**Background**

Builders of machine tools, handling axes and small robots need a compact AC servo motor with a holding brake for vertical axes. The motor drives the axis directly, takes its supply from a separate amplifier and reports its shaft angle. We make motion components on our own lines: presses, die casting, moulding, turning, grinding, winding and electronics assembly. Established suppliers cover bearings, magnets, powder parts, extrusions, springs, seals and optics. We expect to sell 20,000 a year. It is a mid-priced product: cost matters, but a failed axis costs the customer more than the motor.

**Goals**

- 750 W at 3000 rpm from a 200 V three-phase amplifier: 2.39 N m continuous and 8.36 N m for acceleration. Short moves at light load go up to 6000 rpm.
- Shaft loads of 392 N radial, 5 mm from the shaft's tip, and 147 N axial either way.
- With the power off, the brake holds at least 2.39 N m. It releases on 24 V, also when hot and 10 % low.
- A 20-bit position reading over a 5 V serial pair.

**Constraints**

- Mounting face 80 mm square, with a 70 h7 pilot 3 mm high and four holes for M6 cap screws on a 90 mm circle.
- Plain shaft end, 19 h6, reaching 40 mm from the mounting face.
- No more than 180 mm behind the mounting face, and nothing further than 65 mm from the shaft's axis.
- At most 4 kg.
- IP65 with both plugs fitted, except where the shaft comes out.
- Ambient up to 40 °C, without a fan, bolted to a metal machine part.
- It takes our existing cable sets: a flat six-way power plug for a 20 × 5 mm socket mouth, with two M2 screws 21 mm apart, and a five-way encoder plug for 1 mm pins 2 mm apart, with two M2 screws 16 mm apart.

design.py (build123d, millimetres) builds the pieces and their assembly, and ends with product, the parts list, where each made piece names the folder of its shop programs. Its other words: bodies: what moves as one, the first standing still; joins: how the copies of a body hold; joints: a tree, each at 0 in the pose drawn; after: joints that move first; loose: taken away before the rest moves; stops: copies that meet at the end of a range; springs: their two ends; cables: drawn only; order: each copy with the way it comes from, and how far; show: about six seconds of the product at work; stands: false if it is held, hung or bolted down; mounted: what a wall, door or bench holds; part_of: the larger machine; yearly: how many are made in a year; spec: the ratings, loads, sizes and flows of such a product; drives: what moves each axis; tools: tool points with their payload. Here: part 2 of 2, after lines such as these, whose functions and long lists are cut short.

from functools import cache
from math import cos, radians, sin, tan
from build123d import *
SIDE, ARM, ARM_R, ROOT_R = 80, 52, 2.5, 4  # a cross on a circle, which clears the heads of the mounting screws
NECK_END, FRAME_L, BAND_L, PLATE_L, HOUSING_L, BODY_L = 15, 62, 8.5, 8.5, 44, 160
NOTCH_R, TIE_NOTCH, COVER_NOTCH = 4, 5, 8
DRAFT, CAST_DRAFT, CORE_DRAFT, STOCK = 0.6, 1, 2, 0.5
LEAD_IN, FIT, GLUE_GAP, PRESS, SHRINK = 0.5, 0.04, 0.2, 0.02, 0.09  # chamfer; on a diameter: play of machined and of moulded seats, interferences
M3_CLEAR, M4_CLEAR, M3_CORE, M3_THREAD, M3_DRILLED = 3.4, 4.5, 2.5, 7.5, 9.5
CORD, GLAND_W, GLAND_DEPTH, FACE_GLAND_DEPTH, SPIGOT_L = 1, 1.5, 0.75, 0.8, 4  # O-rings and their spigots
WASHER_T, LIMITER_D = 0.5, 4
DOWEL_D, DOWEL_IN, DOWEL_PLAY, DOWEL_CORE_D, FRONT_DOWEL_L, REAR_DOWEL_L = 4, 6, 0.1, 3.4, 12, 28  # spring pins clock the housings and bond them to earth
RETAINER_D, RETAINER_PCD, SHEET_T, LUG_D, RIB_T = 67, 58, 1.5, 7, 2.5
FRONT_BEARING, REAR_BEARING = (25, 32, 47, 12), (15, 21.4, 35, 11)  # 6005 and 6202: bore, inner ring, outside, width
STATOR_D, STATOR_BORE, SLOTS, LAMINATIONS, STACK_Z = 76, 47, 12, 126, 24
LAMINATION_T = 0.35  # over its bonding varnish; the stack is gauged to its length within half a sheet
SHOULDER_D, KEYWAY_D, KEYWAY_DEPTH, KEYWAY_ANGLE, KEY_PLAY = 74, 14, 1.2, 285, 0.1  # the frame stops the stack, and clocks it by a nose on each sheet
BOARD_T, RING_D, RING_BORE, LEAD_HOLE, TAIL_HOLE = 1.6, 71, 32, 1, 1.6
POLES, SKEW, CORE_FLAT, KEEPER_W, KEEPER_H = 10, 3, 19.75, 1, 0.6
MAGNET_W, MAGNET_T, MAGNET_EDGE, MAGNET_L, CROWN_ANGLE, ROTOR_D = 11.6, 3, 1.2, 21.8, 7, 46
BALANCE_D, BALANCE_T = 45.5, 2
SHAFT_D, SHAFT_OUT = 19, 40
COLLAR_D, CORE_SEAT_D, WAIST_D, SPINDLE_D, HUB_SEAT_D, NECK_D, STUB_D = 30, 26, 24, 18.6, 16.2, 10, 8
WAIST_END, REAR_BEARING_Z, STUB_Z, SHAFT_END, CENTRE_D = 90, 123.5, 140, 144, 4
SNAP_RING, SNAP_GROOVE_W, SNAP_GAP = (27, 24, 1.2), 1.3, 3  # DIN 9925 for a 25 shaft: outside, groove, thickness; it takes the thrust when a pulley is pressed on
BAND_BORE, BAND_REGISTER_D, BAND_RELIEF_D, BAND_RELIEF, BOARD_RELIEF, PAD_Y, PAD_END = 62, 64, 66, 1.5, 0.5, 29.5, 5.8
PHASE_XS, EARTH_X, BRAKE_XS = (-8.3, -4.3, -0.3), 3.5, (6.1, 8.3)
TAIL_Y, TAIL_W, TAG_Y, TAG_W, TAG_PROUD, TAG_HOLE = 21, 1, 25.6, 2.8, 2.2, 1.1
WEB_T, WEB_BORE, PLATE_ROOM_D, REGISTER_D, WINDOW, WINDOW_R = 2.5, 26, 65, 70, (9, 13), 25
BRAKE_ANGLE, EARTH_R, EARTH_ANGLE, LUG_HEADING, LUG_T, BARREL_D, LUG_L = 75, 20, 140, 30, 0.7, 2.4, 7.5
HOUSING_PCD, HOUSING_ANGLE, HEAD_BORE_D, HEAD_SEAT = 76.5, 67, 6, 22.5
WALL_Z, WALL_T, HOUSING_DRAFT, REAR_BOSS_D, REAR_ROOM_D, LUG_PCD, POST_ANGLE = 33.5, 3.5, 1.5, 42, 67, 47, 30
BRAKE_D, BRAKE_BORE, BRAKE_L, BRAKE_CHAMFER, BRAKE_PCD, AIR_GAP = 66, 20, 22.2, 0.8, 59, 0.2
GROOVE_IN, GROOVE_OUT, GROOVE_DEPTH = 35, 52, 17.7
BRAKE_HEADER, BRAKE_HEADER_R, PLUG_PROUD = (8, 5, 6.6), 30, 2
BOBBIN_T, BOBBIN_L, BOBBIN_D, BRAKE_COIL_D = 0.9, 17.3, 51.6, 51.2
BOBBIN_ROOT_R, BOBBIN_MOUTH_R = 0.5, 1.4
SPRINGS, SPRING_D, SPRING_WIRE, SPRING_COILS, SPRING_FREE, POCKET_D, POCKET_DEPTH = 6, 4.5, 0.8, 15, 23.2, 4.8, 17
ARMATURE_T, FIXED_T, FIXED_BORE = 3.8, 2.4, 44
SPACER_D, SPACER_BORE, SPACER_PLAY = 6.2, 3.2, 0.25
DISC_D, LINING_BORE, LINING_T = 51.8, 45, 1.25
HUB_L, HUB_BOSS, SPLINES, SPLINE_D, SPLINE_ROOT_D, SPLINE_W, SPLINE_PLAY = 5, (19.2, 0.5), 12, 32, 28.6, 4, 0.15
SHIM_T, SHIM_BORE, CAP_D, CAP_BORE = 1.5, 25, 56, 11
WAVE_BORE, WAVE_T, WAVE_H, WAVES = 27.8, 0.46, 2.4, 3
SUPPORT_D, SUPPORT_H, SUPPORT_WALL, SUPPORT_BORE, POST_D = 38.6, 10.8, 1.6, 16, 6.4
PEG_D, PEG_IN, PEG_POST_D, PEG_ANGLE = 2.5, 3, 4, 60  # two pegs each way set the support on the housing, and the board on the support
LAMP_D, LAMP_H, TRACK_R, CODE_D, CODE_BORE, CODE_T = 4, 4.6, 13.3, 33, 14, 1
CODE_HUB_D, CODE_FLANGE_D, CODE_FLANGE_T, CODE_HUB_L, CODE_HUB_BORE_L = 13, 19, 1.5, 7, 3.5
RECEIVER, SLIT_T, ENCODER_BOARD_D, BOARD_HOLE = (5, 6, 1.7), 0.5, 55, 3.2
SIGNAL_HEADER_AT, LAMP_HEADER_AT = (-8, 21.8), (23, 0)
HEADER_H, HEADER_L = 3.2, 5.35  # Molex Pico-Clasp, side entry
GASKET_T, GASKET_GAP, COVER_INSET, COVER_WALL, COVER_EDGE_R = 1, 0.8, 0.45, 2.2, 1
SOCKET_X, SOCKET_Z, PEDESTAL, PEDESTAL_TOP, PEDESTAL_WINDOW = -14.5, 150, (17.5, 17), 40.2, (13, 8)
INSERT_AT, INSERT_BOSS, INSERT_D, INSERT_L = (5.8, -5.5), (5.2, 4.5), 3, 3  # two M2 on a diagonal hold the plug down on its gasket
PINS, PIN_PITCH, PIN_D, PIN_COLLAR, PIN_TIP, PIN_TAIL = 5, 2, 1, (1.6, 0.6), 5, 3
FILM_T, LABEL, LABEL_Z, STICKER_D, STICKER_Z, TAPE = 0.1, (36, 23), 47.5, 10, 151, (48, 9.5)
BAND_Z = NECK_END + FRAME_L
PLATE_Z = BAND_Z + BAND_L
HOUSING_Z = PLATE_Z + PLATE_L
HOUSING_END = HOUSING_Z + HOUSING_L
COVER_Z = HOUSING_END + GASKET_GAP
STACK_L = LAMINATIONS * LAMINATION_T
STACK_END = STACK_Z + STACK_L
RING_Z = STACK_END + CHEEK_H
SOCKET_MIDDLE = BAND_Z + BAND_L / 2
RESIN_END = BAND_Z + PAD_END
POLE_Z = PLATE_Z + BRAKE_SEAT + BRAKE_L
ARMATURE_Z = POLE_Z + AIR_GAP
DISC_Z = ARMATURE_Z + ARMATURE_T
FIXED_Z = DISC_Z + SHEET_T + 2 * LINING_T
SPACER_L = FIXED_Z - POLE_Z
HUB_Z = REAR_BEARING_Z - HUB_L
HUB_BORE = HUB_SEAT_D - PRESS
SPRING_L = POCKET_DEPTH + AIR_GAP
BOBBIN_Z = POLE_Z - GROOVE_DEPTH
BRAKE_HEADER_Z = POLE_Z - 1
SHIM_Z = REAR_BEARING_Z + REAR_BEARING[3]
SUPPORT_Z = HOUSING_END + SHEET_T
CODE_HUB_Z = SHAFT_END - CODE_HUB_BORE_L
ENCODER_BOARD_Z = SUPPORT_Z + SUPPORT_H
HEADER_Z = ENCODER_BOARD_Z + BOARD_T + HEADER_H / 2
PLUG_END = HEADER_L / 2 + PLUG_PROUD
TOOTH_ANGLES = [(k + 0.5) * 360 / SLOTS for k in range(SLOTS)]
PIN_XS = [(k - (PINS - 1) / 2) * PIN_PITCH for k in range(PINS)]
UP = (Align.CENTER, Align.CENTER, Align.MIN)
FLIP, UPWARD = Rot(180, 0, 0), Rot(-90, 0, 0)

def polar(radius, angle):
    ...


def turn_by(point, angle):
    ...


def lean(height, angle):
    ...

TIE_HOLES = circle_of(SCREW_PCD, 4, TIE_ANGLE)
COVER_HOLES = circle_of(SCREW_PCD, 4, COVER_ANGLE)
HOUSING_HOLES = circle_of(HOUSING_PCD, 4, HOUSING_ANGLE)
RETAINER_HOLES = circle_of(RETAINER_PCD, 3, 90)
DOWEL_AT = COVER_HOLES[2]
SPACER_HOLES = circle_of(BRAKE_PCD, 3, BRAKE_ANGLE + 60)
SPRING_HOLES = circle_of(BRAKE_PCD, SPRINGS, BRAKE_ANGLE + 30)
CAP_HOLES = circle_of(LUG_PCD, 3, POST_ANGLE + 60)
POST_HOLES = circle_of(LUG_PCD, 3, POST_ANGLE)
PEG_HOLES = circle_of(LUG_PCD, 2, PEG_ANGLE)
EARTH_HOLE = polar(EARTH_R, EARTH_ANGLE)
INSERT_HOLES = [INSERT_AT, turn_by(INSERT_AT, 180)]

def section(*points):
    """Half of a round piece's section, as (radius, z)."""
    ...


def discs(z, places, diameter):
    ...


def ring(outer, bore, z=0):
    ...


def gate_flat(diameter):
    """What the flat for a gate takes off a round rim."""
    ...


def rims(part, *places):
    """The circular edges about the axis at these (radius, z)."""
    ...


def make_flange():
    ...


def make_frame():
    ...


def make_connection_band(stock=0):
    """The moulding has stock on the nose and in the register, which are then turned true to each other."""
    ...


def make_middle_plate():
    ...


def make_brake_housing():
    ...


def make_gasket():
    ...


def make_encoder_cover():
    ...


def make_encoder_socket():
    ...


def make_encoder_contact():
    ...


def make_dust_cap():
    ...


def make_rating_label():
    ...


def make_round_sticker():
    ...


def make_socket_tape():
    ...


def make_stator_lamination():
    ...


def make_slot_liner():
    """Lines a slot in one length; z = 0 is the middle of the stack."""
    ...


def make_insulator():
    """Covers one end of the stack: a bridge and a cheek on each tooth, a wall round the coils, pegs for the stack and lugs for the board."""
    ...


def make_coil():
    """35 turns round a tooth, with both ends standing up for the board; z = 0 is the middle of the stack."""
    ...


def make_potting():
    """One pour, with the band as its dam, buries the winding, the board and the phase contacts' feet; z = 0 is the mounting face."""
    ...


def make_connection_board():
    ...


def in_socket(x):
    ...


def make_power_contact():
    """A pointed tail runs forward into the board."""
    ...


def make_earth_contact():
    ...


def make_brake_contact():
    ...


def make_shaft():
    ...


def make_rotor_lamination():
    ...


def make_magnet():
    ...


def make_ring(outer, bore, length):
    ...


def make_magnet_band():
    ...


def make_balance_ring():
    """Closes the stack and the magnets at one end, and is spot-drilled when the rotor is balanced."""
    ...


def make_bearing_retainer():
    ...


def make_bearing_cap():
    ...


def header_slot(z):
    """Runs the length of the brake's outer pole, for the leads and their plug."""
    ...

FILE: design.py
def make_brake_body():
    """z = 0 is the pole face."""
    with BuildPart() as body:
        extrude(ring(BRAKE_D - FIT, BRAKE_BORE), -BRAKE_L)
        chamfer(body.edges().group_by(Axis.Z)[0].sort_by(SortBy.RADIUS)[-1], BRAKE_CHAMFER)
        extrude(ring(GROOVE_OUT, GROOVE_IN), -GROOVE_DEPTH, mode=Mode.SUBTRACT)
        extrude(header_slot(0), -BRAKE_L, mode=Mode.SUBTRACT)
        extrude(discs(0, SPRING_HOLES, POCKET_D), -POCKET_DEPTH, mode=Mode.SUBTRACT)
        extrude(discs(0, SPACER_HOLES, SPACER_BORE), -BRAKE_L, mode=Mode.SUBTRACT)
    return body.part


def winding_room(outer):
    """The room between the bobbin's drafted cheeks, rounded at their roots."""
    core, open_by = (GROOVE_IN + 2 * GLUE_GAP) / 2 + BOBBIN_T, lean(outer / 2 - GROOVE_IN / 2 - 1, 1)
    low, high = BOBBIN_T + 0.1, BOBBIN_L - BOBBIN_T - 0.1
    with BuildPart() as room:
        revolve(section((core, low), (outer / 2, low - open_by), (outer / 2, high + open_by), (core, high)), Axis.Z)
        fillet(rims(room, (core, low), (core, high)), BOBBIN_ROOT_R)
    return room.part


def make_bobbin():
    bore_r = (GROOVE_IN + GLUE_GAP) / 2
    with BuildPart() as bobbin:
        revolve(section((bore_r, 0), (BOBBIN_D / 2, 0), (BOBBIN_D / 2, BOBBIN_L), (bore_r + lean(BOBBIN_L, DRAFT), BOBBIN_L)), Axis.Z)
        fillet(rims(bobbin, (bore_r, 0), (bore_r, BOBBIN_L)), BOBBIN_MOUTH_R)
        add(winding_room(BOBBIN_D), mode=Mode.SUBTRACT)
        extrude(gate_flat(BOBBIN_D), BOBBIN_L, mode=Mode.SUBTRACT)
    return bobbin.part


def make_brake_coil():
    return winding_room(BRAKE_COIL_D)


def make_brake_spring():
    return make_ring(SPRING_D, SPRING_D - 2 * SPRING_WIRE, SPRING_L)


def brake_plate(bore, fork):
    """A disc with three forks of that width."""
    with BuildSketch() as sketch:
        add(ring(BRAKE_D, bore))
        with PolarLocations(BRAKE_PCD / 2 + 4, 3, BRAKE_ANGLE + 60):
            SlotCenterToCenter(8, fork, mode=Mode.SUBTRACT)
    return sketch.sketch


def make_armature():
    with BuildPart() as armature:
        extrude(brake_plate(BRAKE_BORE, SPACER_D + SPACER_PLAY), ARMATURE_T)
    return armature.part


def make_fixed_plate():
    with BuildPart() as plate:
        extrude(brake_plate(FIXED_BORE, SPACER_BORE), FIXED_T)
    return plate.part


def make_spacer():
    return make_ring(SPACER_D, SPACER_BORE, SPACER_L)


def spline(z, play):
    """Twelve straight-sided splines."""
    with BuildSketch(Plane.XY.offset(z)) as sketch:
        with PolarLocations(SPLINE_D / 2 - 1, SPLINES):
            Rectangle(6, SPLINE_W + play)
        Circle(SPLINE_D / 2 + 2 * play, mode=Mode.INTERSECT)
        Circle(SPLINE_ROOT_D / 2 + 2 * play)
    return sketch.sketch


def make_disc_core():
    with BuildPart() as core:
        Cylinder(DISC_D / 2, SHEET_T, align=UP)
        extrude(spline(0, SPLINE_PLAY), SHEET_T, mode=Mode.SUBTRACT)
    return core.part


def make_lining():
    return make_ring(DISC_D, LINING_BORE, LINING_T)


def hub_blank(bore):
    with BuildPart() as hub:
        extrude(spline(0, 0), HUB_L)
        Cylinder(bore / 2, HUB_L, align=UP, mode=Mode.SUBTRACT)
    return hub.part


def make_brake_hub():
    """Its boss is the shoulder of the rear bearing's inner ring, and clears the seal's lip."""
    bore_r, tip_r, boss_r, face = HUB_BORE / 2, SPLINE_D / 2, HUB_BOSS[0] / 2, HUB_L - HUB_BOSS[1]
    with BuildPart() as hub:
        add(hub_blank(HUB_BORE))
        revolve(section((boss_r, HUB_L), (boss_r, face), (tip_r - 1, face), (tip_r + 0.2, face - 1.2), (tip_r + 0.2, HUB_L)), Axis.Z, mode=Mode.SUBTRACT)
        revolve(section((0, 0), (bore_r + LEAD_IN, 0), (0, bore_r + LEAD_IN)), Axis.Z, mode=Mode.SUBTRACT)
    return hub.part


# Encoder

def code_hub_profile():
    seat = CODE_HUB_L - CODE_T
    return [(CODE_HUB_D / 2, 0), (CODE_HUB_D / 2, seat - CODE_FLANGE_T), (CODE_FLANGE_D / 2, seat - CODE_FLANGE_T), (CODE_FLANGE_D / 2, seat),
            (CODE_BORE / 2 - 0.05, seat), (CODE_BORE / 2 - 0.05, CODE_HUB_L)]


def make_encoder_hub():
    with BuildPart() as hub:
        revolve(section((STUB_D / 2 + 0.3, 0), *code_hub_profile(), (M3_CLEAR / 2, CODE_HUB_L), (M3_CLEAR / 2, CODE_HUB_BORE_L), (STUB_D / 2, CODE_HUB_BORE_L), (STUB_D / 2, 0.3)), Axis.Z)
    return hub.part


def make_encoder_support():
    wall, inner_r = SUPPORT_WALL, SUPPORT_D / 2 - SUPPORT_WALL
    with BuildPart() as support:
        with BuildSketch():
            Circle(SUPPORT_D / 2)
            with Locations(*POST_HOLES):
                Circle(POST_D / 2)
            with Locations(*PEG_HOLES):
                Circle(PEG_POST_D / 2)
            with PolarLocations(LUG_PCD / 2 - 3, 3, POST_ANGLE):
                Rectangle(6, wall)
            with PolarLocations(LUG_PCD / 2 - 3, 2, PEG_ANGLE):
                Rectangle(6, wall)
        extrude(amount=SUPPORT_H, taper=DRAFT)
        low, high = -SHEET_T - PEG_IN, SUPPORT_H + BOARD_T
        extrude(discs(low, PEG_HOLES, PEG_D - FIT), high - low)
        chamfer(support.edges().group_by(Axis.Z)[0] + support.edges().group_by(Axis.Z)[-1], 0.3)
        extrude(discs(wall, [(0, 0)], 2 * inner_r), SUPPORT_H - wall, taper=-DRAFT, mode=Mode.SUBTRACT)
        fillet(rims(support, (inner_r, wall)), wall / 2)
        # The lamp's cradle, and a way out for its leads
        with BuildSketch(Plane.XY.offset(wall)):
            with Locations((TRACK_R + 1, 0)):
                SlotCenterToCenter(2, LAMP_D + 2.4)
        extrude(amount=3)
        extrude(discs(wall, [(TRACK_R, 0)], LAMP_D + GLUE_GAP), 3, mode=Mode.SUBTRACT)
        with BuildSketch(Plane.XY.offset(wall)):
            with Locations((TRACK_R, 0)):
                Rectangle(8, 2.4, align=(Align.MIN, Align.CENTER))
        extrude(amount=SUPPORT_H - wall, taper=-1, mode=Mode.SUBTRACT)
        extrude(discs(0, [(0, 0)], SUPPORT_BORE), wall, mode=Mode.SUBTRACT)
        extrude(discs(0, POST_HOLES, BOARD_HOLE), SUPPORT_H, taper=-DRAFT, mode=Mode.SUBTRACT)
    return support.part


def make_encoder_board():
    with BuildPart() as board:
        Cylinder(ENCODER_BOARD_D / 2, BOARD_T, align=UP)
        extrude(discs(0, POST_HOLES, BOARD_HOLE), BOARD_T, mode=Mode.SUBTRACT)
        extrude(discs(0, PEG_HOLES, PEG_D), BOARD_T, mode=Mode.SUBTRACT)
    return board.part


# Bought parts

def make_screw(d, length, head_d, head_h, key=0):
    """A socket cap screw with that key, or else a pan head with a cross recess."""
    with BuildPart() as screw:
        revolve(section((0, -length), (0.38 * d, -length), (d / 2, 0.12 * d - length), (d / 2, 0), (head_d / 2, 0), (head_d / 2, head_h), (0, head_h)), Axis.Z)
        fillet(screw.edges().group_by(Axis.Z)[-1], 0.1 * d if key else 0.55 * head_h)
        with BuildSketch(Plane.XY.offset(head_h)):
            if key:
                RegularPolygon(key / 2, 6, major_radius=False)
            else:
                Rectangle(d, 0.2 * d)
                Rectangle(0.2 * d, d)
        extrude(amount=-0.55 * head_h, mode=Mode.SUBTRACT)
    return screw.part


def make_bearing(sizes):
    bore, land, outside, width = sizes
    with BuildPart() as outer:
        extrude(ring(outside, land), width)
        chamfer(outer.edges().filter_by(GeomType.CIRCLE).group_by(SortBy.RADIUS)[-1], 0.3)
    return make_ring(land, bore, width), outer.part


def make_o_ring(bore):
    with BuildPart() as o_ring:
        Torus((bore + CORD) / 2, CORD / 2)
    return o_ring.part


def make_wave_washer():
    rise = (WAVE_H - WAVE_T) / 2
    wave = lambda d: Edge.make_spline([Vector(*polar(d / 2, a), rise * cos(radians(WAVES * a)) - WAVE_T / 2) for a in range(0, 360, 10)], periodic=True)
    with BuildPart() as washer:
        add(Solid.extrude(Face.make_surface_from_curves(wave(WAVE_BORE), wave(REAR_BEARING[2] - 0.5)), (0, 0, WAVE_T)))
    return washer.part


def make_split_ring(outer, bore, length, gap, lead_in=0):
    """A snap ring or a spring pin."""
    with BuildPart() as part:
        extrude(ring(outer, bore), length)
        if lead_in:
            chamfer(part.edges().filter_by(GeomType.CIRCLE).group_by(SortBy.RADIUS)[-1], lead_in)
        Box(gap, outer, length, align=(Align.CENTER, Align.MAX, Align.MIN), mode=Mode.SUBTRACT)
    return part.part


def make_block(width, depth, height):
    with BuildPart() as block:
        Box(width, depth, height, align=UP)
    return block.part


def make_lamp():
    with BuildPart() as lamp:
        Cylinder(LAMP_D / 2, LAMP_H, align=UP)
        fillet(lamp.edges().group_by(Axis.Z)[-1], 1.2)
    return lamp.part


def plug_outline(width, depth):
    with BuildSketch(Plane.XY.offset(1.5)) as sketch:
        Rectangle(width - 1.2, depth - 1.4)
        with Locations((0, depth / 2 - 0.7)):
            Rectangle(1, 0.7)
    return sketch.sketch


def make_connector(width, depth, height, proud):
    """A keyed header that opens toward +z, and its plug."""
    with BuildPart() as plug:
        extrude(plug_outline(width + 2 * PRESS, depth + 2 * PRESS), height - 1.5 + proud)
    with BuildPart() as header:
        Box(width, depth, height, align=UP)
        extrude(plug_outline(width, depth), height, mode=Mode.SUBTRACT)
    return header.part, plug.part


def make_earth_lug():
    with BuildPart() as lug:
        with BuildSketch():
            Circle(3)
            Rectangle(3, 5, align=(Align.CENTER, Align.MIN))
            Circle(1.6, mode=Mode.SUBTRACT)
        extrude(amount=LUG_T)
        with BuildSketch(Plane.XZ.offset(-4)):
            with Locations((0, BARREL_D / 2)):
                Circle(BARREL_D / 2)
        extrude(amount=4 - LUG_L)
    return lug.part


# The motor lies on its side with the shaft toward -y
MOTOR = Location(Plane((0, 0, SIDE / 2), (-1, 0, 0), (0, 1, 0)))


def at(z, x=0, y=0, angle=0):
    return MOTOR * Pos(x, y, z) * Rot(0, 0, angle)


def world(x, y, z):
    return [-x, z, y + SIDE / 2]


def way(x, y, z):
    return [-x, z, y]


if __name__ == "__main__":
    stator_lamination, rotor_lamination = make_stator_lamination(), make_rotor_lamination()
    insulator, coil, magnet, balance_ring = make_insulator(), make_coil(), make_magnet(), make_balance_ring()
    power_contact, brake_contact, encoder_contact = make_power_contact(), make_brake_contact(), make_encoder_contact()
    slot_liner, insert = make_slot_liner(), make_ring(INSERT_D, 2, -INSERT_L)
    front_dowel, rear_dowel = (make_split_ring(DOWEL_D + PRESS, 2.4, length, 0.4, 0.4) for length in (FRONT_DOWEL_L, REAR_DOWEL_L))
    spring, spacer, lining = make_brake_spring(), make_spacer(), make_lining()
    front_inner, front_outer = make_bearing(FRONT_BEARING)
    rear_inner, rear_outer = make_bearing(REAR_BEARING)
    brake_header, brake_plug = make_connector(*BRAKE_HEADER, PLUG_PROUD)
    signal_header, signal_plug = make_connector(7, HEADER_H, HEADER_L, PLUG_PROUD)
    lamp_header, lamp_plug = make_connector(4, HEADER_H, HEADER_L, PLUG_PROUD)
    tie_screw, housing_screw = make_screw(4, 85, 7, 4, 3), make_screw(3, 30, 5.5, 3, 2.5)
    short_screw, plate_screw, long_screw = make_screw(3, 8, 5.6, 2.4), make_screw(3, 40, 5.5, 3, 2.5), make_screw(3, 20, 5.6, 2.4)
    tie_washer, small_washer = make_ring(7, 4.3, WASHER_T), make_ring(5.5, 3.2, WASHER_T)
    limiter = make_ring(LIMITER_D, 3.2, BODY_L - COVER_NOTCH - HOUSING_END)
    board_top = ENCODER_BOARD_Z + BOARD_T
    brake_socket = at(BRAKE_HEADER_Z, *polar(BRAKE_HEADER_R, BRAKE_ANGLE), BRAKE_ANGLE - 90) * FLIP
    signal_socket = at(HEADER_Z, *SIGNAL_HEADER_AT) * UPWARD * Pos(0, 0, -HEADER_L / 2)
    lamp_socket = at(HEADER_Z, *LAMP_HEADER_AT, -90) * UPWARD * Pos(0, 0, -HEADER_L / 2)
    pedestal = at(SOCKET_Z, SOCKET_X, PEDESTAL_TOP) * UPWARD
    cover_side = SIDE / 2 - COVER_INSET - lean(STICKER_Z - COVER_Z, DRAFT)
    assembly = Compound(children=[
        at(0) * make_flange(),  # Flange-1
        at(NECK_END) * make_frame(),  # Frame-1
        at(BAND_Z) * make_connection_band(),  # Connection band-1
        at(PLATE_Z) * make_middle_plate(),  # Middle plate-1
        at(HOUSING_Z) * make_brake_housing(),  # Brake housing-1
        at(HOUSING_END + (GASKET_GAP - GASKET_T) / 2) * make_gasket(),  # Gasket-1
        at(COVER_Z) * make_encoder_cover(),  # Encoder cover-1
        at(NECK_END + SPIGOT_L / 2) * make_o_ring(SHOULDER_D - 2 * GLAND_DEPTH),  # Flange seal-1
        at(PLATE_Z - FACE_GLAND_DEPTH / 2) * make_o_ring(BAND_REGISTER_D),  # Band seal-1
        at(HOUSING_Z + SPIGOT_L / 2) * make_o_ring(REGISTER_D - 2 * GLAND_DEPTH),  # Housing seal-1
        at(NECK_END + DOWEL_IN - FRONT_DOWEL_L, *DOWEL_AT) * front_dowel,  # Front dowel-1
        at(BAND_Z - DOWEL_IN, *DOWEL_AT) * rear_dowel,  # Rear dowel-1
        *[at(HOUSING_Z - TIE_NOTCH, *p) * tie_washer for p in TIE_HOLES],  # Tie washer
        *[at(HOUSING_Z - TIE_NOTCH + WASHER_T, *p) * tie_screw for p in TIE_HOLES],  # Tie screw
        *[at(HOUSING_Z + HEAD_SEAT, *p) * small_washer for p in HOUSING_HOLES],  # Housing washer
        *[at(HOUSING_Z + HEAD_SEAT + WASHER_T, *p) * housing_screw for p in HOUSING_HOLES],  # Housing screw
        *[at(HOUSING_END, *p) * limiter for p in COVER_HOLES],  # Limiter
        *[at(BODY_L - COVER_NOTCH, *p) * long_screw for p in COVER_HOLES],  # Cover screw
        *[at(STACK_Z + k * LAMINATION_T) * stator_lamination for k in range(LAMINATIONS)],  # Stator lamination
        *[at(STACK_Z + STACK_L / 2, angle=a) * slot_liner for a in TOOTH_ANGLES],  # Slot liner
        *[place * insulator for place in (at(STACK_Z) * FLIP, at(STACK_END))],  # Insulator
        *[at(STACK_Z + STACK_L / 2, angle=a) * coil for a in TOOTH_ANGLES],  # Coil
        at(0) * make_potting(),  # Potting-1
        at(RING_Z) * make_connection_board(),  # Connection board-1
        *[MOTOR * in_socket(x) * power_contact for x in PHASE_XS],  # Power contact
        MOTOR * in_socket(EARTH_X) * make_earth_contact(),  # Earth contact-1
        *[MOTOR * in_socket(x) * brake_contact for x in BRAKE_XS],  # Brake contact
        brake_socket * brake_header,  # Brake header-1
        brake_socket * brake_plug,  # Brake plug-1
        at(PLATE_Z + WEB_T + WASHER_T, *EARTH_HOLE, LUG_HEADING - 90) * make_earth_lug(),  # Earth lug-1
        at(PLATE_Z + WEB_T, *EARTH_HOLE) * small_washer,  # Earth washer-1
        at(PLATE_Z + WEB_T + WASHER_T + LUG_T, *EARTH_HOLE) * make_screw(3, 6, 5.7, 1.65, 2),  # Earth screw-1
        at(0) * make_shaft(),  # Shaft-1
        *[at(STACK_Z + k * LAMINATION_T, angle=SKEW * (2 * k >= LAMINATIONS)) * rotor_lamination for k in range(LAMINATIONS)],  # Rotor lamination
        *[at(z, angle=k * 360 / POLES + skew) * magnet for z, skew in ((STACK_Z, 0), (STACK_END - MAGNET_L, SKEW)) for k in range(POLES)],  # Magnet
        *[at(z) * balance_ring for z in (STACK_Z - BALANCE_T, STACK_END)],  # Balance ring
        at(STACK_Z) * make_magnet_band(),  # Magnet band-1
        at(0) * front_inner,  # Front bearing inner ring-1
        at(0) * front_outer,  # Front bearing outer ring-1
        at(-SNAP_RING[2]) * make_split_ring(*SNAP_RING, SNAP_GAP),  # Snap ring-1
        at(FRONT_BEARING[3]) * make_bearing_retainer(),  # Bearing retainer-1
        *[at(FRONT_BEARING[3] + SHEET_T, *p) * short_screw for p in RETAINER_HOLES],  # Retainer screw
        at(REAR_BEARING_Z) * rear_inner,  # Rear bearing inner ring-1
        at(REAR_BEARING_Z) * rear_outer,  # Rear bearing outer ring-1
        at(SHIM_Z) * make_ring(REAR_BEARING[2] - 0.1, SHIM_BORE, SHIM_T),  # Shim-1
        at((SHIM_Z + SHIM_T + HOUSING_END) / 2) * make_wave_washer(),  # Wave washer-1
        at(HOUSING_END) * make_bearing_cap(),  # Bearing cap-1
        *[at(SUPPORT_Z, *p) * short_screw for p in CAP_HOLES],  # Cap screw
        at(POLE_Z) * make_brake_body(),  # Brake body-1
        at(BOBBIN_Z) * make_bobbin(),  # Bobbin-1
        at(BOBBIN_Z) * make_brake_coil(),  # Brake coil-1
        *[at(POLE_Z - POCKET_DEPTH, *p) * spring for p in SPRING_HOLES],  # Brake spring
        at(ARMATURE_Z) * make_armature(),  # Armature-1
        at(HUB_Z) * make_brake_hub(),  # Brake hub-1
        at(DISC_Z + LINING_T) * make_disc_core(),  # Disc core-1
        *[at(z) * lining for z in (DISC_Z, FIXED_Z - LINING_T)],  # Lining
        *[at(POLE_Z, *p) * spacer for p in SPACER_HOLES],  # Spacer
        at(FIXED_Z) * make_fixed_plate(),  # Fixed plate-1
        *[at(FIXED_Z + FIXED_T, *p) * plate_screw for p in SPACER_HOLES],  # Plate screw
        at(SUPPORT_Z) * make_encoder_support(),  # Encoder support-1
        at(SUPPORT_Z + SUPPORT_WALL, TRACK_R) * make_lamp(),  # Lamp-1
        at(CODE_HUB_Z) * make_encoder_hub(),  # Encoder hub-1
        at(CODE_HUB_Z + CODE_HUB_L - CODE_T) * make_ring(CODE_D, CODE_BORE, CODE_T),  # Code disc-1
        at(CODE_HUB_Z + CODE_HUB_L) * make_screw(3, 10, 5.7, 1.65, 2),  # Hub screw-1
        at(ENCODER_BOARD_Z) * make_encoder_board(),  # Encoder board-1
        at(ENCODER_BOARD_Z - RECEIVER[2], TRACK_R) * make_block(*RECEIVER),  # Receiver-1
        at(ENCODER_BOARD_Z - RECEIVER[2] - SLIT_T, TRACK_R) * make_block(*RECEIVER[:2], SLIT_T),  # Slit plate-1
        *[at(board_top, *p) * long_screw for p in POST_HOLES],  # Board screw
        signal_socket * signal_header,  # Signal header-1
        signal_socket * signal_plug,  # Signal plug-1
        lamp_socket * lamp_header,  # Lamp header-1
        lamp_socket * lamp_plug,  # Lamp plug-1
        pedestal * make_encoder_socket(),  # Encoder socket-1
        *[pedestal * Pos(x, 0, 0) * encoder_contact for x in PIN_XS],  # Encoder contact
        *[pedestal * Pos(*p, INSERT_BOSS[1]) * insert for p in INSERT_HOLES],  # Plug insert
        at(SOCKET_Z, SOCKET_X, SIDE / 2 - COVER_INSET) * UPWARD * make_dust_cap(),  # Dust cap-1
        at(SOCKET_MIDDLE, 0, SIDE / 2) * UPWARD * make_socket_tape(),  # Socket tape-1
        at(LABEL_Z, -SIDE / 2) * Rot(0, -90, 0) * make_rating_label(),  # Rating label-1
        at(STICKER_Z, -cover_side) * Rot(0, DRAFT - 90, 0) * make_round_sticker(),  # Round sticker-1
    ])


def made(name, material, finish, **more):
    return {name: {"folder": name.lower().replace(" ", "_"), "material": material, "finish": finish, **more}}


def bought(name, what, finish="steel", **more):
    return {name: {"bought": what, "finish": finish, **more}}


def copies(name, count, first=1):
    return [f"{name}-{k}" for k in range(first, first + count)]


def put(names, side=None, travel=20):
    names = [names] if isinstance(names, str) else names
    return {"put": names, "from": side, "travel": travel} if side else {"put": names}


def formed(names, how):
    return {"put": names, "in_place": how}


def group(name, *steps):
    return {"group": name, "steps": list(steps)}


def with_washer(name, k, length):
    """A screw with its captive washer."""
    return group(f"{name} screw {k}", put(f"{name} screw-{k}"), put(f"{name} washer-{k}", FRONT, length + 2))


def wire(d, colour, *points):
    """A lead through points and directions in the motor's coordinates."""
    return {"d": d, "finish": f"{colour} plastic", "through": [["stator", world(*p), way(*toward)] for p, toward in points]}

def brake_lead(colour, x, side):
    """From a contact's tag through the web's window, and up the slot in the brake to the plug."""
    spot, rearward = lambda r, z: (*turn_by((r, side), BRAKE_ANGLE), z), (0, 0, 1)
    return wire(1.1, colour, ((x, TAG_Y, RESIN_END + TAG_PROUD), rearward), (spot(BRAKE_HEADER_R, PLATE_Z + PLATE_L), rearward),
                (spot(BRAKE_HEADER_R, BRAKE_HEADER_Z - BRAKE_HEADER[2] - PLUG_PROUD), rearward))


def coil_end(side):
    """One end of the brake's coil, in its sleeve, to a pin of the header."""
    outward, z = (*polar(1, BRAKE_ANGLE), 0), BRAKE_HEADER_Z - 1.2
    return wire(0.6, "yellow", *[((*turn_by((r, side), BRAKE_ANGLE), z), outward) for r in (BRAKE_COIL_D / 2, BRAKE_HEADER_R - BRAKE_HEADER[1] / 2)])


def earth_lead():
    (x, y), heading = EARTH_HOLE, polar(1, LUG_HEADING)
    barrel = (x + LUG_L * heading[0], y + LUG_L * heading[1], PLATE_Z + WEB_T + WASHER_T + BARREL_D / 2)
    return wire(1.5, "green", ((EARTH_X, TAG_Y, RESIN_END + TAG_PROUD), (0, 0, 1)), ((EARTH_X - 4, TAG_Y - 3, barrel[2]), (-0.8, -0.6, 0)), (barrel, (-heading[0], -heading[1], 0)))


def signal_lead(colour, k):
    """A loop under the cover's top gives 40 mm of slack, so that the plug goes in before the cover closes."""
    (x, y), pin_x, plug_z = SIGNAL_HEADER_AT, SOCKET_X + PIN_XS[k], HEADER_Z
    lane_y, out_z, back_z = 30.2 + 0.8 * k, SOCKET_Z - 4, plug_z + 0.8 * (PINS - 1 - k)
    return wire(0.6, colour, ((pin_x, PEDESTAL_TOP - PIN_TAIL, SOCKET_Z), (0, -1, 0)), ((pin_x + 6, lane_y, out_z), (1, 0, 0)), ((7, lane_y, out_z), (1, 0, 0)),
                ((11.5, lane_y, (out_z + back_z) / 2), (0, 0, 1)), ((7, lane_y, back_z), (-1, 0, 0)), ((x + k + 4, lane_y, back_z), (-1, 0, 0)),
                ((x + k - 2, y + PLUG_END, plug_z), (0, -1, 0)))


def lamp_lead(colour, side):
    low, high = SUPPORT_Z + SUPPORT_WALL + 1, HEADER_Z
    return wire(0.6, colour, ((TRACK_R + LAMP_D / 2, side, low), (1, 0, 0)), ((27, side, low), (1, 0, 0)), ((32.5, side, (low + high) / 2), (0, 0, 1)),
                ((LAMP_HEADER_AT[0] + PLUG_END, side, high), (-1, 0, 0)))


FRONT, REAR, TOP, LABEL_SIDE = [0, -1, 0], [0, 1, 0], [0, 0, 1], [1, 0, 0]
SLOT_SIDE = way(*polar(1, BRAKE_ANGLE), 0)
STATOR_SHEETS, ROTOR_SHEETS = copies("Stator lamination", LAMINATIONS), copies("Rotor lamination", LAMINATIONS)
COILS, LINERS, MAGNETS, INSULATORS = copies("Coil", SLOTS), copies("Slot liner", SLOTS), copies("Magnet", 2 * POLES), copies("Insulator", 2)
POWER_CONTACTS, ENCODER_CONTACTS, BALANCE_RINGS = copies("Power contact", 3), copies("Encoder contact", PINS), copies("Balance ring", 2)
SOCKET_CONTACTS = [*POWER_CONTACTS, "Earth contact-1", *copies("Brake contact", 2)]

product = {
    "name": "AC servo motor 750 W with holding brake",
    "yearly": 20000,
    "pieces": {
        **made("Flange", "aluminium A380", "black paint"),  # its machined mounting face is masked and stays bright
        **made("Frame", "aluminium 6063-T6", "black paint"),
        **made("Connection band", "bakelite", "black plastic"),
        **made("Middle plate", "aluminium A380", "black paint"),
        **made("Brake housing", "aluminium A380", "black paint"),
        **made("Gasket", "rubber NBR", "dark grey rubber"),
        **made("Encoder cover", "PBT-GF30 V0", "black plastic"),
        **made("Stator lamination", "electrical steel M270-35A", "steel"),
        **made("Insulator", "PBT-GF30 V0", "white plastic"),
        **made("Connection board", "FR4", "green plastic"),
        **made("Power contact", "brass C260", "tin"),
        **made("Earth contact", "brass C260", "tin"),
        **made("Brake contact", "brass C260", "tin"),
        **made("Shaft", "steel C45", "steel"),
        **made("Rotor lamination", "electrical steel M270-35A", "steel"),
        **made("Balance ring", "brass C260", "brass"),
        **made("Bearing retainer", "steel DC01", "zinc steel"),
        **made("Bearing cap", "steel DC01", "zinc steel"),
        **made("Brake hub", "sintered steel", "steel"),
        **made("Disc core", "stainless steel 304", "stainless steel"),
        **made("Lining", "bakelite", "brown plastic"),
        **made("Fixed plate", "mild steel S235", "zinc steel"),
        **made("Spacer", "sintered steel", "steel"),
        **made("Armature", "mild steel S235", "zinc steel"),
        **made("Brake spring", "spring steel", "steel"),
        **made("Brake body", "sintered steel", "blackened steel"),
        **made("Bobbin", "PBT-GF30 V0", "white plastic"),
        **made("Encoder support", "PPS-GF40", "black plastic"),
        **made("Encoder hub", "aluminium 6061-T6", "aluminium"),
        **made("Encoder board", "FR4", "green plastic"),
        **made("Encoder socket", "PBT-GF30 V0", "black plastic"),
        **made("Encoder contact", "brass C260", "gold"),
        **made("Dust cap", "TPE", "#2b2d35 plastic"),
        **made("Socket tape", "PET", "white plastic"),
        **made("Rating label", "PET", "#e6e6e2 plastic"),
        **made("Round sticker", "PET", "#e6e6e2 plastic"),
        **bought("Coil", "enamelled copper winding wire 0.71 mm class F, coil of 35 turns", "copper", material="copper", grams=15),
        **bought("Brake coil", "enamelled copper winding wire 0.25 mm class H, coil of 1470 turns in layers, 24 V 8 W", "copper", material="copper", grams=90),
        **bought("Slot liner", "aramid insulating paper 0.25 class H, creased slot liner", "#e8dfc0 plastic", material="paper", grams=0.4),
        **bought("Potting", "filled epoxy potting resin class F", "#3a3530 plastic", material="resin", grams=90),
        **bought("Magnet", "neodymium magnet N42SH, loaf segment 11.6 x 3 x 21.8", "nickel", grams=4.8),
        **bought("Magnet band", "glass banding tape in epoxy, 0.25 thick", "#c9b36a plastic", material="resin", grams=3),
        **bought("Front bearing inner ring", "BEARING 6005 with rubbing seals 2RS"),
        **bought("Front bearing outer ring", "BEARING 6005 with rubbing seals 2RS"),
        **bought("Rear bearing inner ring", "BEARING 6202 with rubbing seals 2RS"),
        **bought("Rear bearing outer ring", "BEARING 6202 with rubbing seals 2RS"),
        **bought("Shim", "shim ring DIN 988 25 x 35 x 1.5", material="spring steel", grams=5.5),
        **bought("Wave washer", "wave spring washer for a 35 bearing, free 4.2, 89 N at 2", "blackened steel", material="spring steel", grams=1, flexible=True),
        **bought("Snap ring", "snap ring DIN 9925 for a 25 shaft", "blackened steel", material="spring steel", grams=1.1, flexible=True),
        **bought("Front dowel", "spring pin ISO 8752 4 x 12", "stainless steel", material="stainless steel 420", grams=0.7),
        **bought("Rear dowel", "spring pin ISO 8752 4 x 28", "stainless steel", material="stainless steel 420", grams=1.7),
        **bought("Plug insert", "INSERT M2x3", "brass"),
        **bought("Flange seal", "ORING 72.5x1", "black rubber"),
        **bought("Band seal", "ORING 64x1", "black rubber"),
        **bought("Housing seal", "ORING 68.5x1", "black rubber"),
        **bought("Tie washer", "serrated safety washer 4.3 x 7 x 0.5", "blackened steel", material="spring steel", grams=0.1),  # bites through the paint, to earth frame and flange
        **bought("Earth washer", "serrated safety washer 3.2 x 5.5 x 0.5", "zinc steel", material="spring steel", grams=0.06),
        **bought("Housing washer", "soft aluminium sealing washer 3.2 x 5.5 x 0.5", "aluminium", grams=0.02),
        **bought("Limiter", "brass spacer sleeve 3.2 x 4 x 14", "brass", grams=0.5),  # sets the gasket's squeeze at 20 %
        **bought("Tie screw", "ISO4762 M4x85 with locking patch", "blackened steel"),
        **bought("Housing screw", "ISO4762 M3x30 with locking patch", "blackened steel"),
        **bought("Cover screw", "ISO7045 M3x20 with locking patch", "blackened steel"),
        **bought("Board screw", "ISO7045 M3x20 with locking patch", "zinc steel"),
        **bought("Plate screw", "ISO4762 M3x40 with locking patch", "zinc steel"),
        **bought("Retainer screw", "ISO7045 M3x8 with locking patch", "zinc steel"),
        **bought("Cap screw", "ISO7045 M3x8 with locking patch", "zinc steel"),
        **bought("Earth screw", "ISO7380 M3x6", "zinc steel"),
        **bought("Hub screw", "ISO7380 M3x10 with locking patch", "blackened steel"),
        **bought("Earth lug", "crimp ring terminal M3, 0.75 mm2", "tin", material="copper", grams=0.25),
        **bought("Code disc", "glass code disc 33 x 14 x 1, chrome tracks: 512 lines, index and commutation", "clear", material="glass", grams=1.8),
        **bought("Slit plate", "glass slit plate 5 x 6 x 0.5", "clear", material="glass", grams=0.04),
        **bought("Lamp", "infrared LED 850 nm 20 mA with lens and leads, rated 125 C", "clear", grams=0.2),
        **bought("Receiver", "photodiode array with amplifiers, 3.3 V: sine, cosine, index and three commutation tracks, rated 125 C", "black plastic", grams=0.1),
        **bought("Brake header", "keyed header, 2 poles at 2 mm, 2 A, PPS with gold contacts, rated 150 C", "black plastic", grams=0.3),
        **bought("Brake plug", "keyed locking plug, 2 poles at 2 mm, 2 A, PPS with gold contacts, rated 150 C", "black plastic", grams=0.15),
        **bought("Signal header", "Molex Pico-Clasp header 202396-0507, 1 A, rated 105 C", "white plastic", grams=0.15),
        **bought("Signal plug", "Molex Pico-Clasp plug, 5 poles at 1 mm, 1 A, rated 105 C", "white plastic", grams=0.08),
        **bought("Lamp header", "Molex Pico-Clasp header 202396-0207, 1 A, rated 105 C", "white plastic", grams=0.08),
        **bought("Lamp plug", "Molex Pico-Clasp plug, 2 poles at 1 mm, 1 A, rated 105 C", "white plastic", grams=0.04),
    },
    "bodies": {
        "stator": ["Flange-1"],
        "rotor": ["Shaft-1", *ROTOR_SHEETS, *MAGNETS, "Magnet band-1", *BALANCE_RINGS, "Front bearing inner ring-1", "Rear bearing inner ring-1", "Snap ring-1", "Brake hub-1",
                  "Disc core-1", "Lining-1", "Lining-2", "Encoder hub-1", "Code disc-1", "Hub screw-1"],
        "armature": ["Armature-1"],
        "dust cap": ["Dust cap-1"],
        "tape": ["Socket tape-1"],
    },
    "joins": [
        *[[a, b, "glue"] for a, b in zip(STATOR_SHEETS, STATOR_SHEETS[1:])],  # bonding varnish
        *[[sheet, "Frame-1", "press"] for sheet in STATOR_SHEETS],  # shrunk in
        *[[part, "Potting-1", "glue"] for part in ["Frame-1", "Connection band-1", "Connection board-1", *COILS, *LINERS, *INSULATORS]],
        *[[part, "Connection board-1", "solder"] for part in [*COILS, *POWER_CONTACTS]],
        *[[contact, "Connection band-1", "glue"] for contact in SOCKET_CONTACTS],  # sealed in
        *[["Front dowel-1", part, "press"] for part in ("Frame-1", "Flange-1")],
        *[["Rear dowel-1", part, "press"] for part in ("Frame-1", "Middle plate-1")],
        ["Connection band-1", "Frame-1", "glue"],
        *[[sheet, "Shaft-1", "press"] for sheet in ROTOR_SHEETS + BALANCE_RINGS],  # on the knurl
        *[[magnet, BALANCE_RINGS[k // POLES], "glue"] for k, magnet in enumerate(MAGNETS)],
        *[[end, sheet, "glue"] for end, sheet in zip(BALANCE_RINGS, (ROTOR_SHEETS[0], ROTOR_SHEETS[-1]))],
        *[["Magnet band-1", magnet, "glue"] for magnet in MAGNETS],
        ["Front bearing inner ring-1", "Shaft-1", "press"],
        ["Rear bearing inner ring-1", "Shaft-1", "press"],
        ["Brake hub-1", "Shaft-1", "press"],  # on the knurl
        ["Lining-1", "Disc core-1", "glue"],
        ["Lining-2", "Disc core-1", "glue"],
        ["Bobbin-1", "Brake body-1", "glue"],
        ["Brake coil-1", "Bobbin-1", "glue"],
        ["Brake header-1", "Brake body-1", "glue"],
        ["Code disc-1", "Encoder hub-1", "glue"],
        ["Lamp-1", "Encoder support-1", "glue"],
        ["Slit plate-1", "Receiver-1", "glue"],
        *[[part, "Encoder board-1", "solder"] for part in ("Receiver-1", "Signal header-1", "Lamp header-1")],
        *[[f"{name} plug-1", f"{name} header-1", "press"] for name in ("Brake", "Signal", "Lamp")],  # held by their contacts and friction locks
        *[[contact, "Encoder socket-1", "glue"] for contact in ENCODER_CONTACTS],  # sealed in
        *[[insert, "Encoder socket-1", "press"] for insert in copies("Plug insert", 2)],  # set hot
        ["Encoder socket-1", "Encoder cover-1", "glue"],
        ["Rating label-1", "Frame-1", "glue"],
        ["Round sticker-1", "Encoder cover-1", "glue"],
    ],
    "joints": [
        {"name": "shaft", "type": "hinge", "on": "stator", "moves": "rotor", "at": world(0, 0, 0), "axis": FRONT, "after": {"brake": AIR_GAP}},
        {"name": "brake", "type": "slide", "on": "stator", "moves": "armature", "at": world(0, 0, ARMATURE_Z), "axis": FRONT, "range": [0, AIR_GAP]},
        {"name": "dust cap", "type": "slide", "on": "stator", "moves": "dust cap", "at": world(SOCKET_X, PEDESTAL_TOP, SOCKET_Z), "axis": TOP, "range": [0, 25], "loose": True},
        # The tape is stuck over the power socket for shipping and is peeled off
        {"name": "tape", "type": "slide", "on": "stator", "moves": "tape", "at": world(0, SIDE / 2, SOCKET_MIDDLE), "axis": TOP, "range": [0, 25], "loose": True},
    ],
    "stops": [
        {"joint": "brake", "at": 0, "between": ["Armature-1", "Lining-1"]},
        {"joint": "brake", "at": AIR_GAP, "between": ["Armature-1", "Brake body-1"]},
    ],
    "springs": [{"copy": name, "from": ["armature", world(*p, ARMATURE_Z)], "to": ["stator", world(*p, POLE_Z - POCKET_DEPTH)]}
                for name, p in zip(copies("Brake spring", SPRINGS), SPRING_HOLES)],
    # The brake holds 2 x 0.4 x 198 N x 24.2 mm = 3.8 N m, and the rated 2.39 down to a friction of 0.25, or 0.28 with springs a tenth weak.
    "drives": [{"joint": "shaft", "by": ["Coil-1", "Magnet-1"], "rated": 2.39, "peak": 8.36, "speed": 36000, "brake": True}],
    "tools": [{"on": "Shaft-1", "at": world(0, 0, 5 - SHAFT_OUT), "payload_kg": 40}],
    # Rails, all from the servo amplifier's cabinet, which holds the fuses, the overload protection and the brake's surge absorber,
    # and whose stop circuit cuts the phases and the brake's relay:
    #   200 V three-phase, 4.7 A rated, 16.9 A peak: power contacts, connection board, twelve coils in a star
    #   earth: earth contact, green lead of 0.75 mm2, lug on the middle plate; from there the spring pins and the tie screws to frame and flange
    #   24 V, 0.33 A: brake contacts, two PTFE leads, brake plug and header, brake coil
    #   5 V, 0.15 A, with the RS-485 pair and the shield: encoder contacts, five PTFE leads, signal plug, encoder board
    #   lamp, 20 mA: encoder board, lamp plug, two PTFE leads
    "cables": [
        brake_lead("red", BRAKE_XS[0], 1), brake_lead("blue", BRAKE_XS[1], -1), coil_end(-1), coil_end(1), earth_lead(),
        *[signal_lead(colour, k) for k, colour in enumerate(("red", "black", "blue", "white", "green"))],
        lamp_lead("red", -0.5), lamp_lead("black", 0.5),
    ],
    "order": [
        group("rotor", put("Shaft-1"), *[put(sheet, REAR, 125) for sheet in [BALANCE_RINGS[0], *ROTOR_SHEETS, BALANCE_RINGS[1]]],
              *[put(magnet, way(*polar(1, k * 360 / POLES + k // POLES * SKEW), 0)) for k, magnet in enumerate(MAGNETS)], formed(["Magnet band-1"], "wound")),
        group("winding", put(STATOR_SHEETS[0]), *[put(sheet, REAR, 5) for sheet in STATOR_SHEETS[1:]],
              *[put(liner, REAR, 50) for liner in LINERS], put(INSULATORS[0], FRONT, 10), put(INSULATORS[1], REAR, 10), formed(COILS, "wound"), put("Connection board-1", REAR)),
        group("band", put("Connection band-1"), put(SOCKET_CONTACTS, [0, 0, -1], 15)),
        # The tails are soldered through the band's bore, and the leads for earth and brake to their tags, before the pour
        group("frame", put("Frame-1"), put("Front dowel-1", FRONT), put("Rear dowel-1", REAR), put("@winding", REAR, 70), put("@band", REAR, 35), formed(["Potting-1"], "poured")),
        group("disc", put("Disc core-1"), put("Lining-1", FRONT), put("Lining-2", REAR)),
        group("brake coil", put("Bobbin-1"), formed(["Brake coil-1"], "wound")),
        group("magnet", put("Brake body-1"), put("@brake coil", REAR), put("Brake header-1", SLOT_SIDE)),
        group("support", put("Encoder support-1"), put("Lamp-1", REAR)),
        # The slit plate is set under a microscope, within 0.01 of its place to the board's two peg holes
        group("encoder board", put("Encoder board-1"), put("Receiver-1", FRONT), put(["Signal header-1", "Lamp header-1"], REAR), put("Slit plate-1", FRONT)),
        group("socket", put("Encoder socket-1"), put(ENCODER_CONTACTS, TOP), put(copies("Plug insert", 2), TOP)),
        group("cover", put("Encoder cover-1"), put("@socket", TOP)),
        *[with_washer(name, k, length) for name, length in (("Tie", 85), ("Housing", 30)) for k in (1, 2, 3, 4)],
        group("flange", put("Flange-1"), put(["Front bearing inner ring-1", "Front bearing outer ring-1"], REAR, 25), put("Bearing retainer-1", REAR),
              put(copies("Retainer screw", 3), REAR), put("Flange seal-1", REAR)),
        # The motor is built on its rotor. A sleeve through the flange's lip presses the front bearing on by its inner ring, with the shaft's stub on the anvil
        put("@rotor"),
        put("@flange", FRONT, 70),
        put("Snap ring-1", FRONT, 45),
        # From here the shaft's output end stands on the anvil and the flange hangs clear, so that pressing the brake's hub and the rear bearing loads no balls
        put("@frame", REAR, 140),
        put("Band seal-1", REAR, 70),
        put("Middle plate-1", REAR, 70),
        *[put(f"@Tie screw {k}", REAR, 100) for k in (1, 2, 3, 4)],
        put("Earth washer-1", REAR, 60),
        put("Earth lug-1", REAR, 60),
        put("Earth screw-1", REAR, 70),
        # The brake is built in the open. Once plugged in, its coil holds the armature down, so that the disc floats until the rear bearing is in
        put("@magnet", REAR, 60),
        {"put": ["Brake plug-1"], "path": [way(0, 0, -5.5), way(*polar(20, BRAKE_ANGLE), 0)]},
        put(copies("Brake spring", SPRINGS), REAR, 55),
        put("Armature-1", REAR, 40),
        put("Brake hub-1", REAR, 40),
        put("@disc", REAR, 40),
        put(copies("Spacer", 3), REAR, 40),
        put("Fixed plate-1", REAR, 40),
        put(copies("Plate screw", 3), REAR, 65),
        put("Housing seal-1", REAR, 60),
        put("Brake housing-1", REAR, 60),
        *[put(f"@Housing screw {k}", REAR, 60) for k in (1, 2, 3, 4)],
        put(["Rear bearing inner ring-1", "Rear bearing outer ring-1"], REAR, 25),
        put("Shim-1", REAR),
        put("Wave washer-1", REAR),
        put("Bearing cap-1", REAR),
        put(copies("Cap screw", 3), REAR),
        put("@support", REAR),
        put("Encoder hub-1", REAR),
        put("Hub screw-1", REAR),
        # With the shaft turning under a microscope, the disc is tapped about in its play until its track runs true within 0.003 (0.8 minutes of arc), and the glue is then cured by UV
        put("Code disc-1", REAR),
        put("@encoder board", REAR),
        put(copies("Board screw", 3), REAR, 25),
        put("Lamp plug-1", way(1, 0, 0), 8),
        put("Signal plug-1", TOP, 8),  # it hangs on the cover's leads
        put("Gasket-1", REAR),
        put("@cover", REAR, 25),
        put(copies("Limiter", 4), REAR, 25),
        put(copies("Cover screw", 4), REAR, 30),
        put(["Rating label-1", "Round sticker-1"], LABEL_SIDE),
        put(["Socket tape-1", "Dust cap-1"], TOP),
    ],
    "show": [
        {"move": {"dust cap": 25, "tape": 25}, "seconds": 0.8},
        {"move": {"brake": AIR_GAP}, "seconds": 0.4},
        {"move": {"shaft": 1080}, "seconds": 2},
        {"move": {"shaft": 900}, "seconds": 0.8},
        {"move": {"shaft": 0}, "seconds": 1.6},
        {"move": {"brake": 0}, "seconds": 0.4},
    ],
    "stands": False,
    "mounted": ["Flange-1"],
    "part_of": "machine axis",
    "spec": {
        "grams": 3600, "size": [SIDE, BODY_L + SHAFT_OUT, None], "mates": [["Flange-1", "PCD 90"]], "volts": 200, "watts": 750,
        "ip": 65,  # with both plugs in, and not at the shaft, which has no oil seal
        "loads": [{"on": "Shaft-1", "newtons": 392, "way": [0, 0, -1], "at": world(0, 0, 5 - SHAFT_OUT)},
                  {"on": "Shaft-1", "newtons": 147, "way": REAR, "at": world(0, 0, -SHAFT_OUT)},
                  {"joint": "shaft", "newton_metres": 8.36}],
    },
}
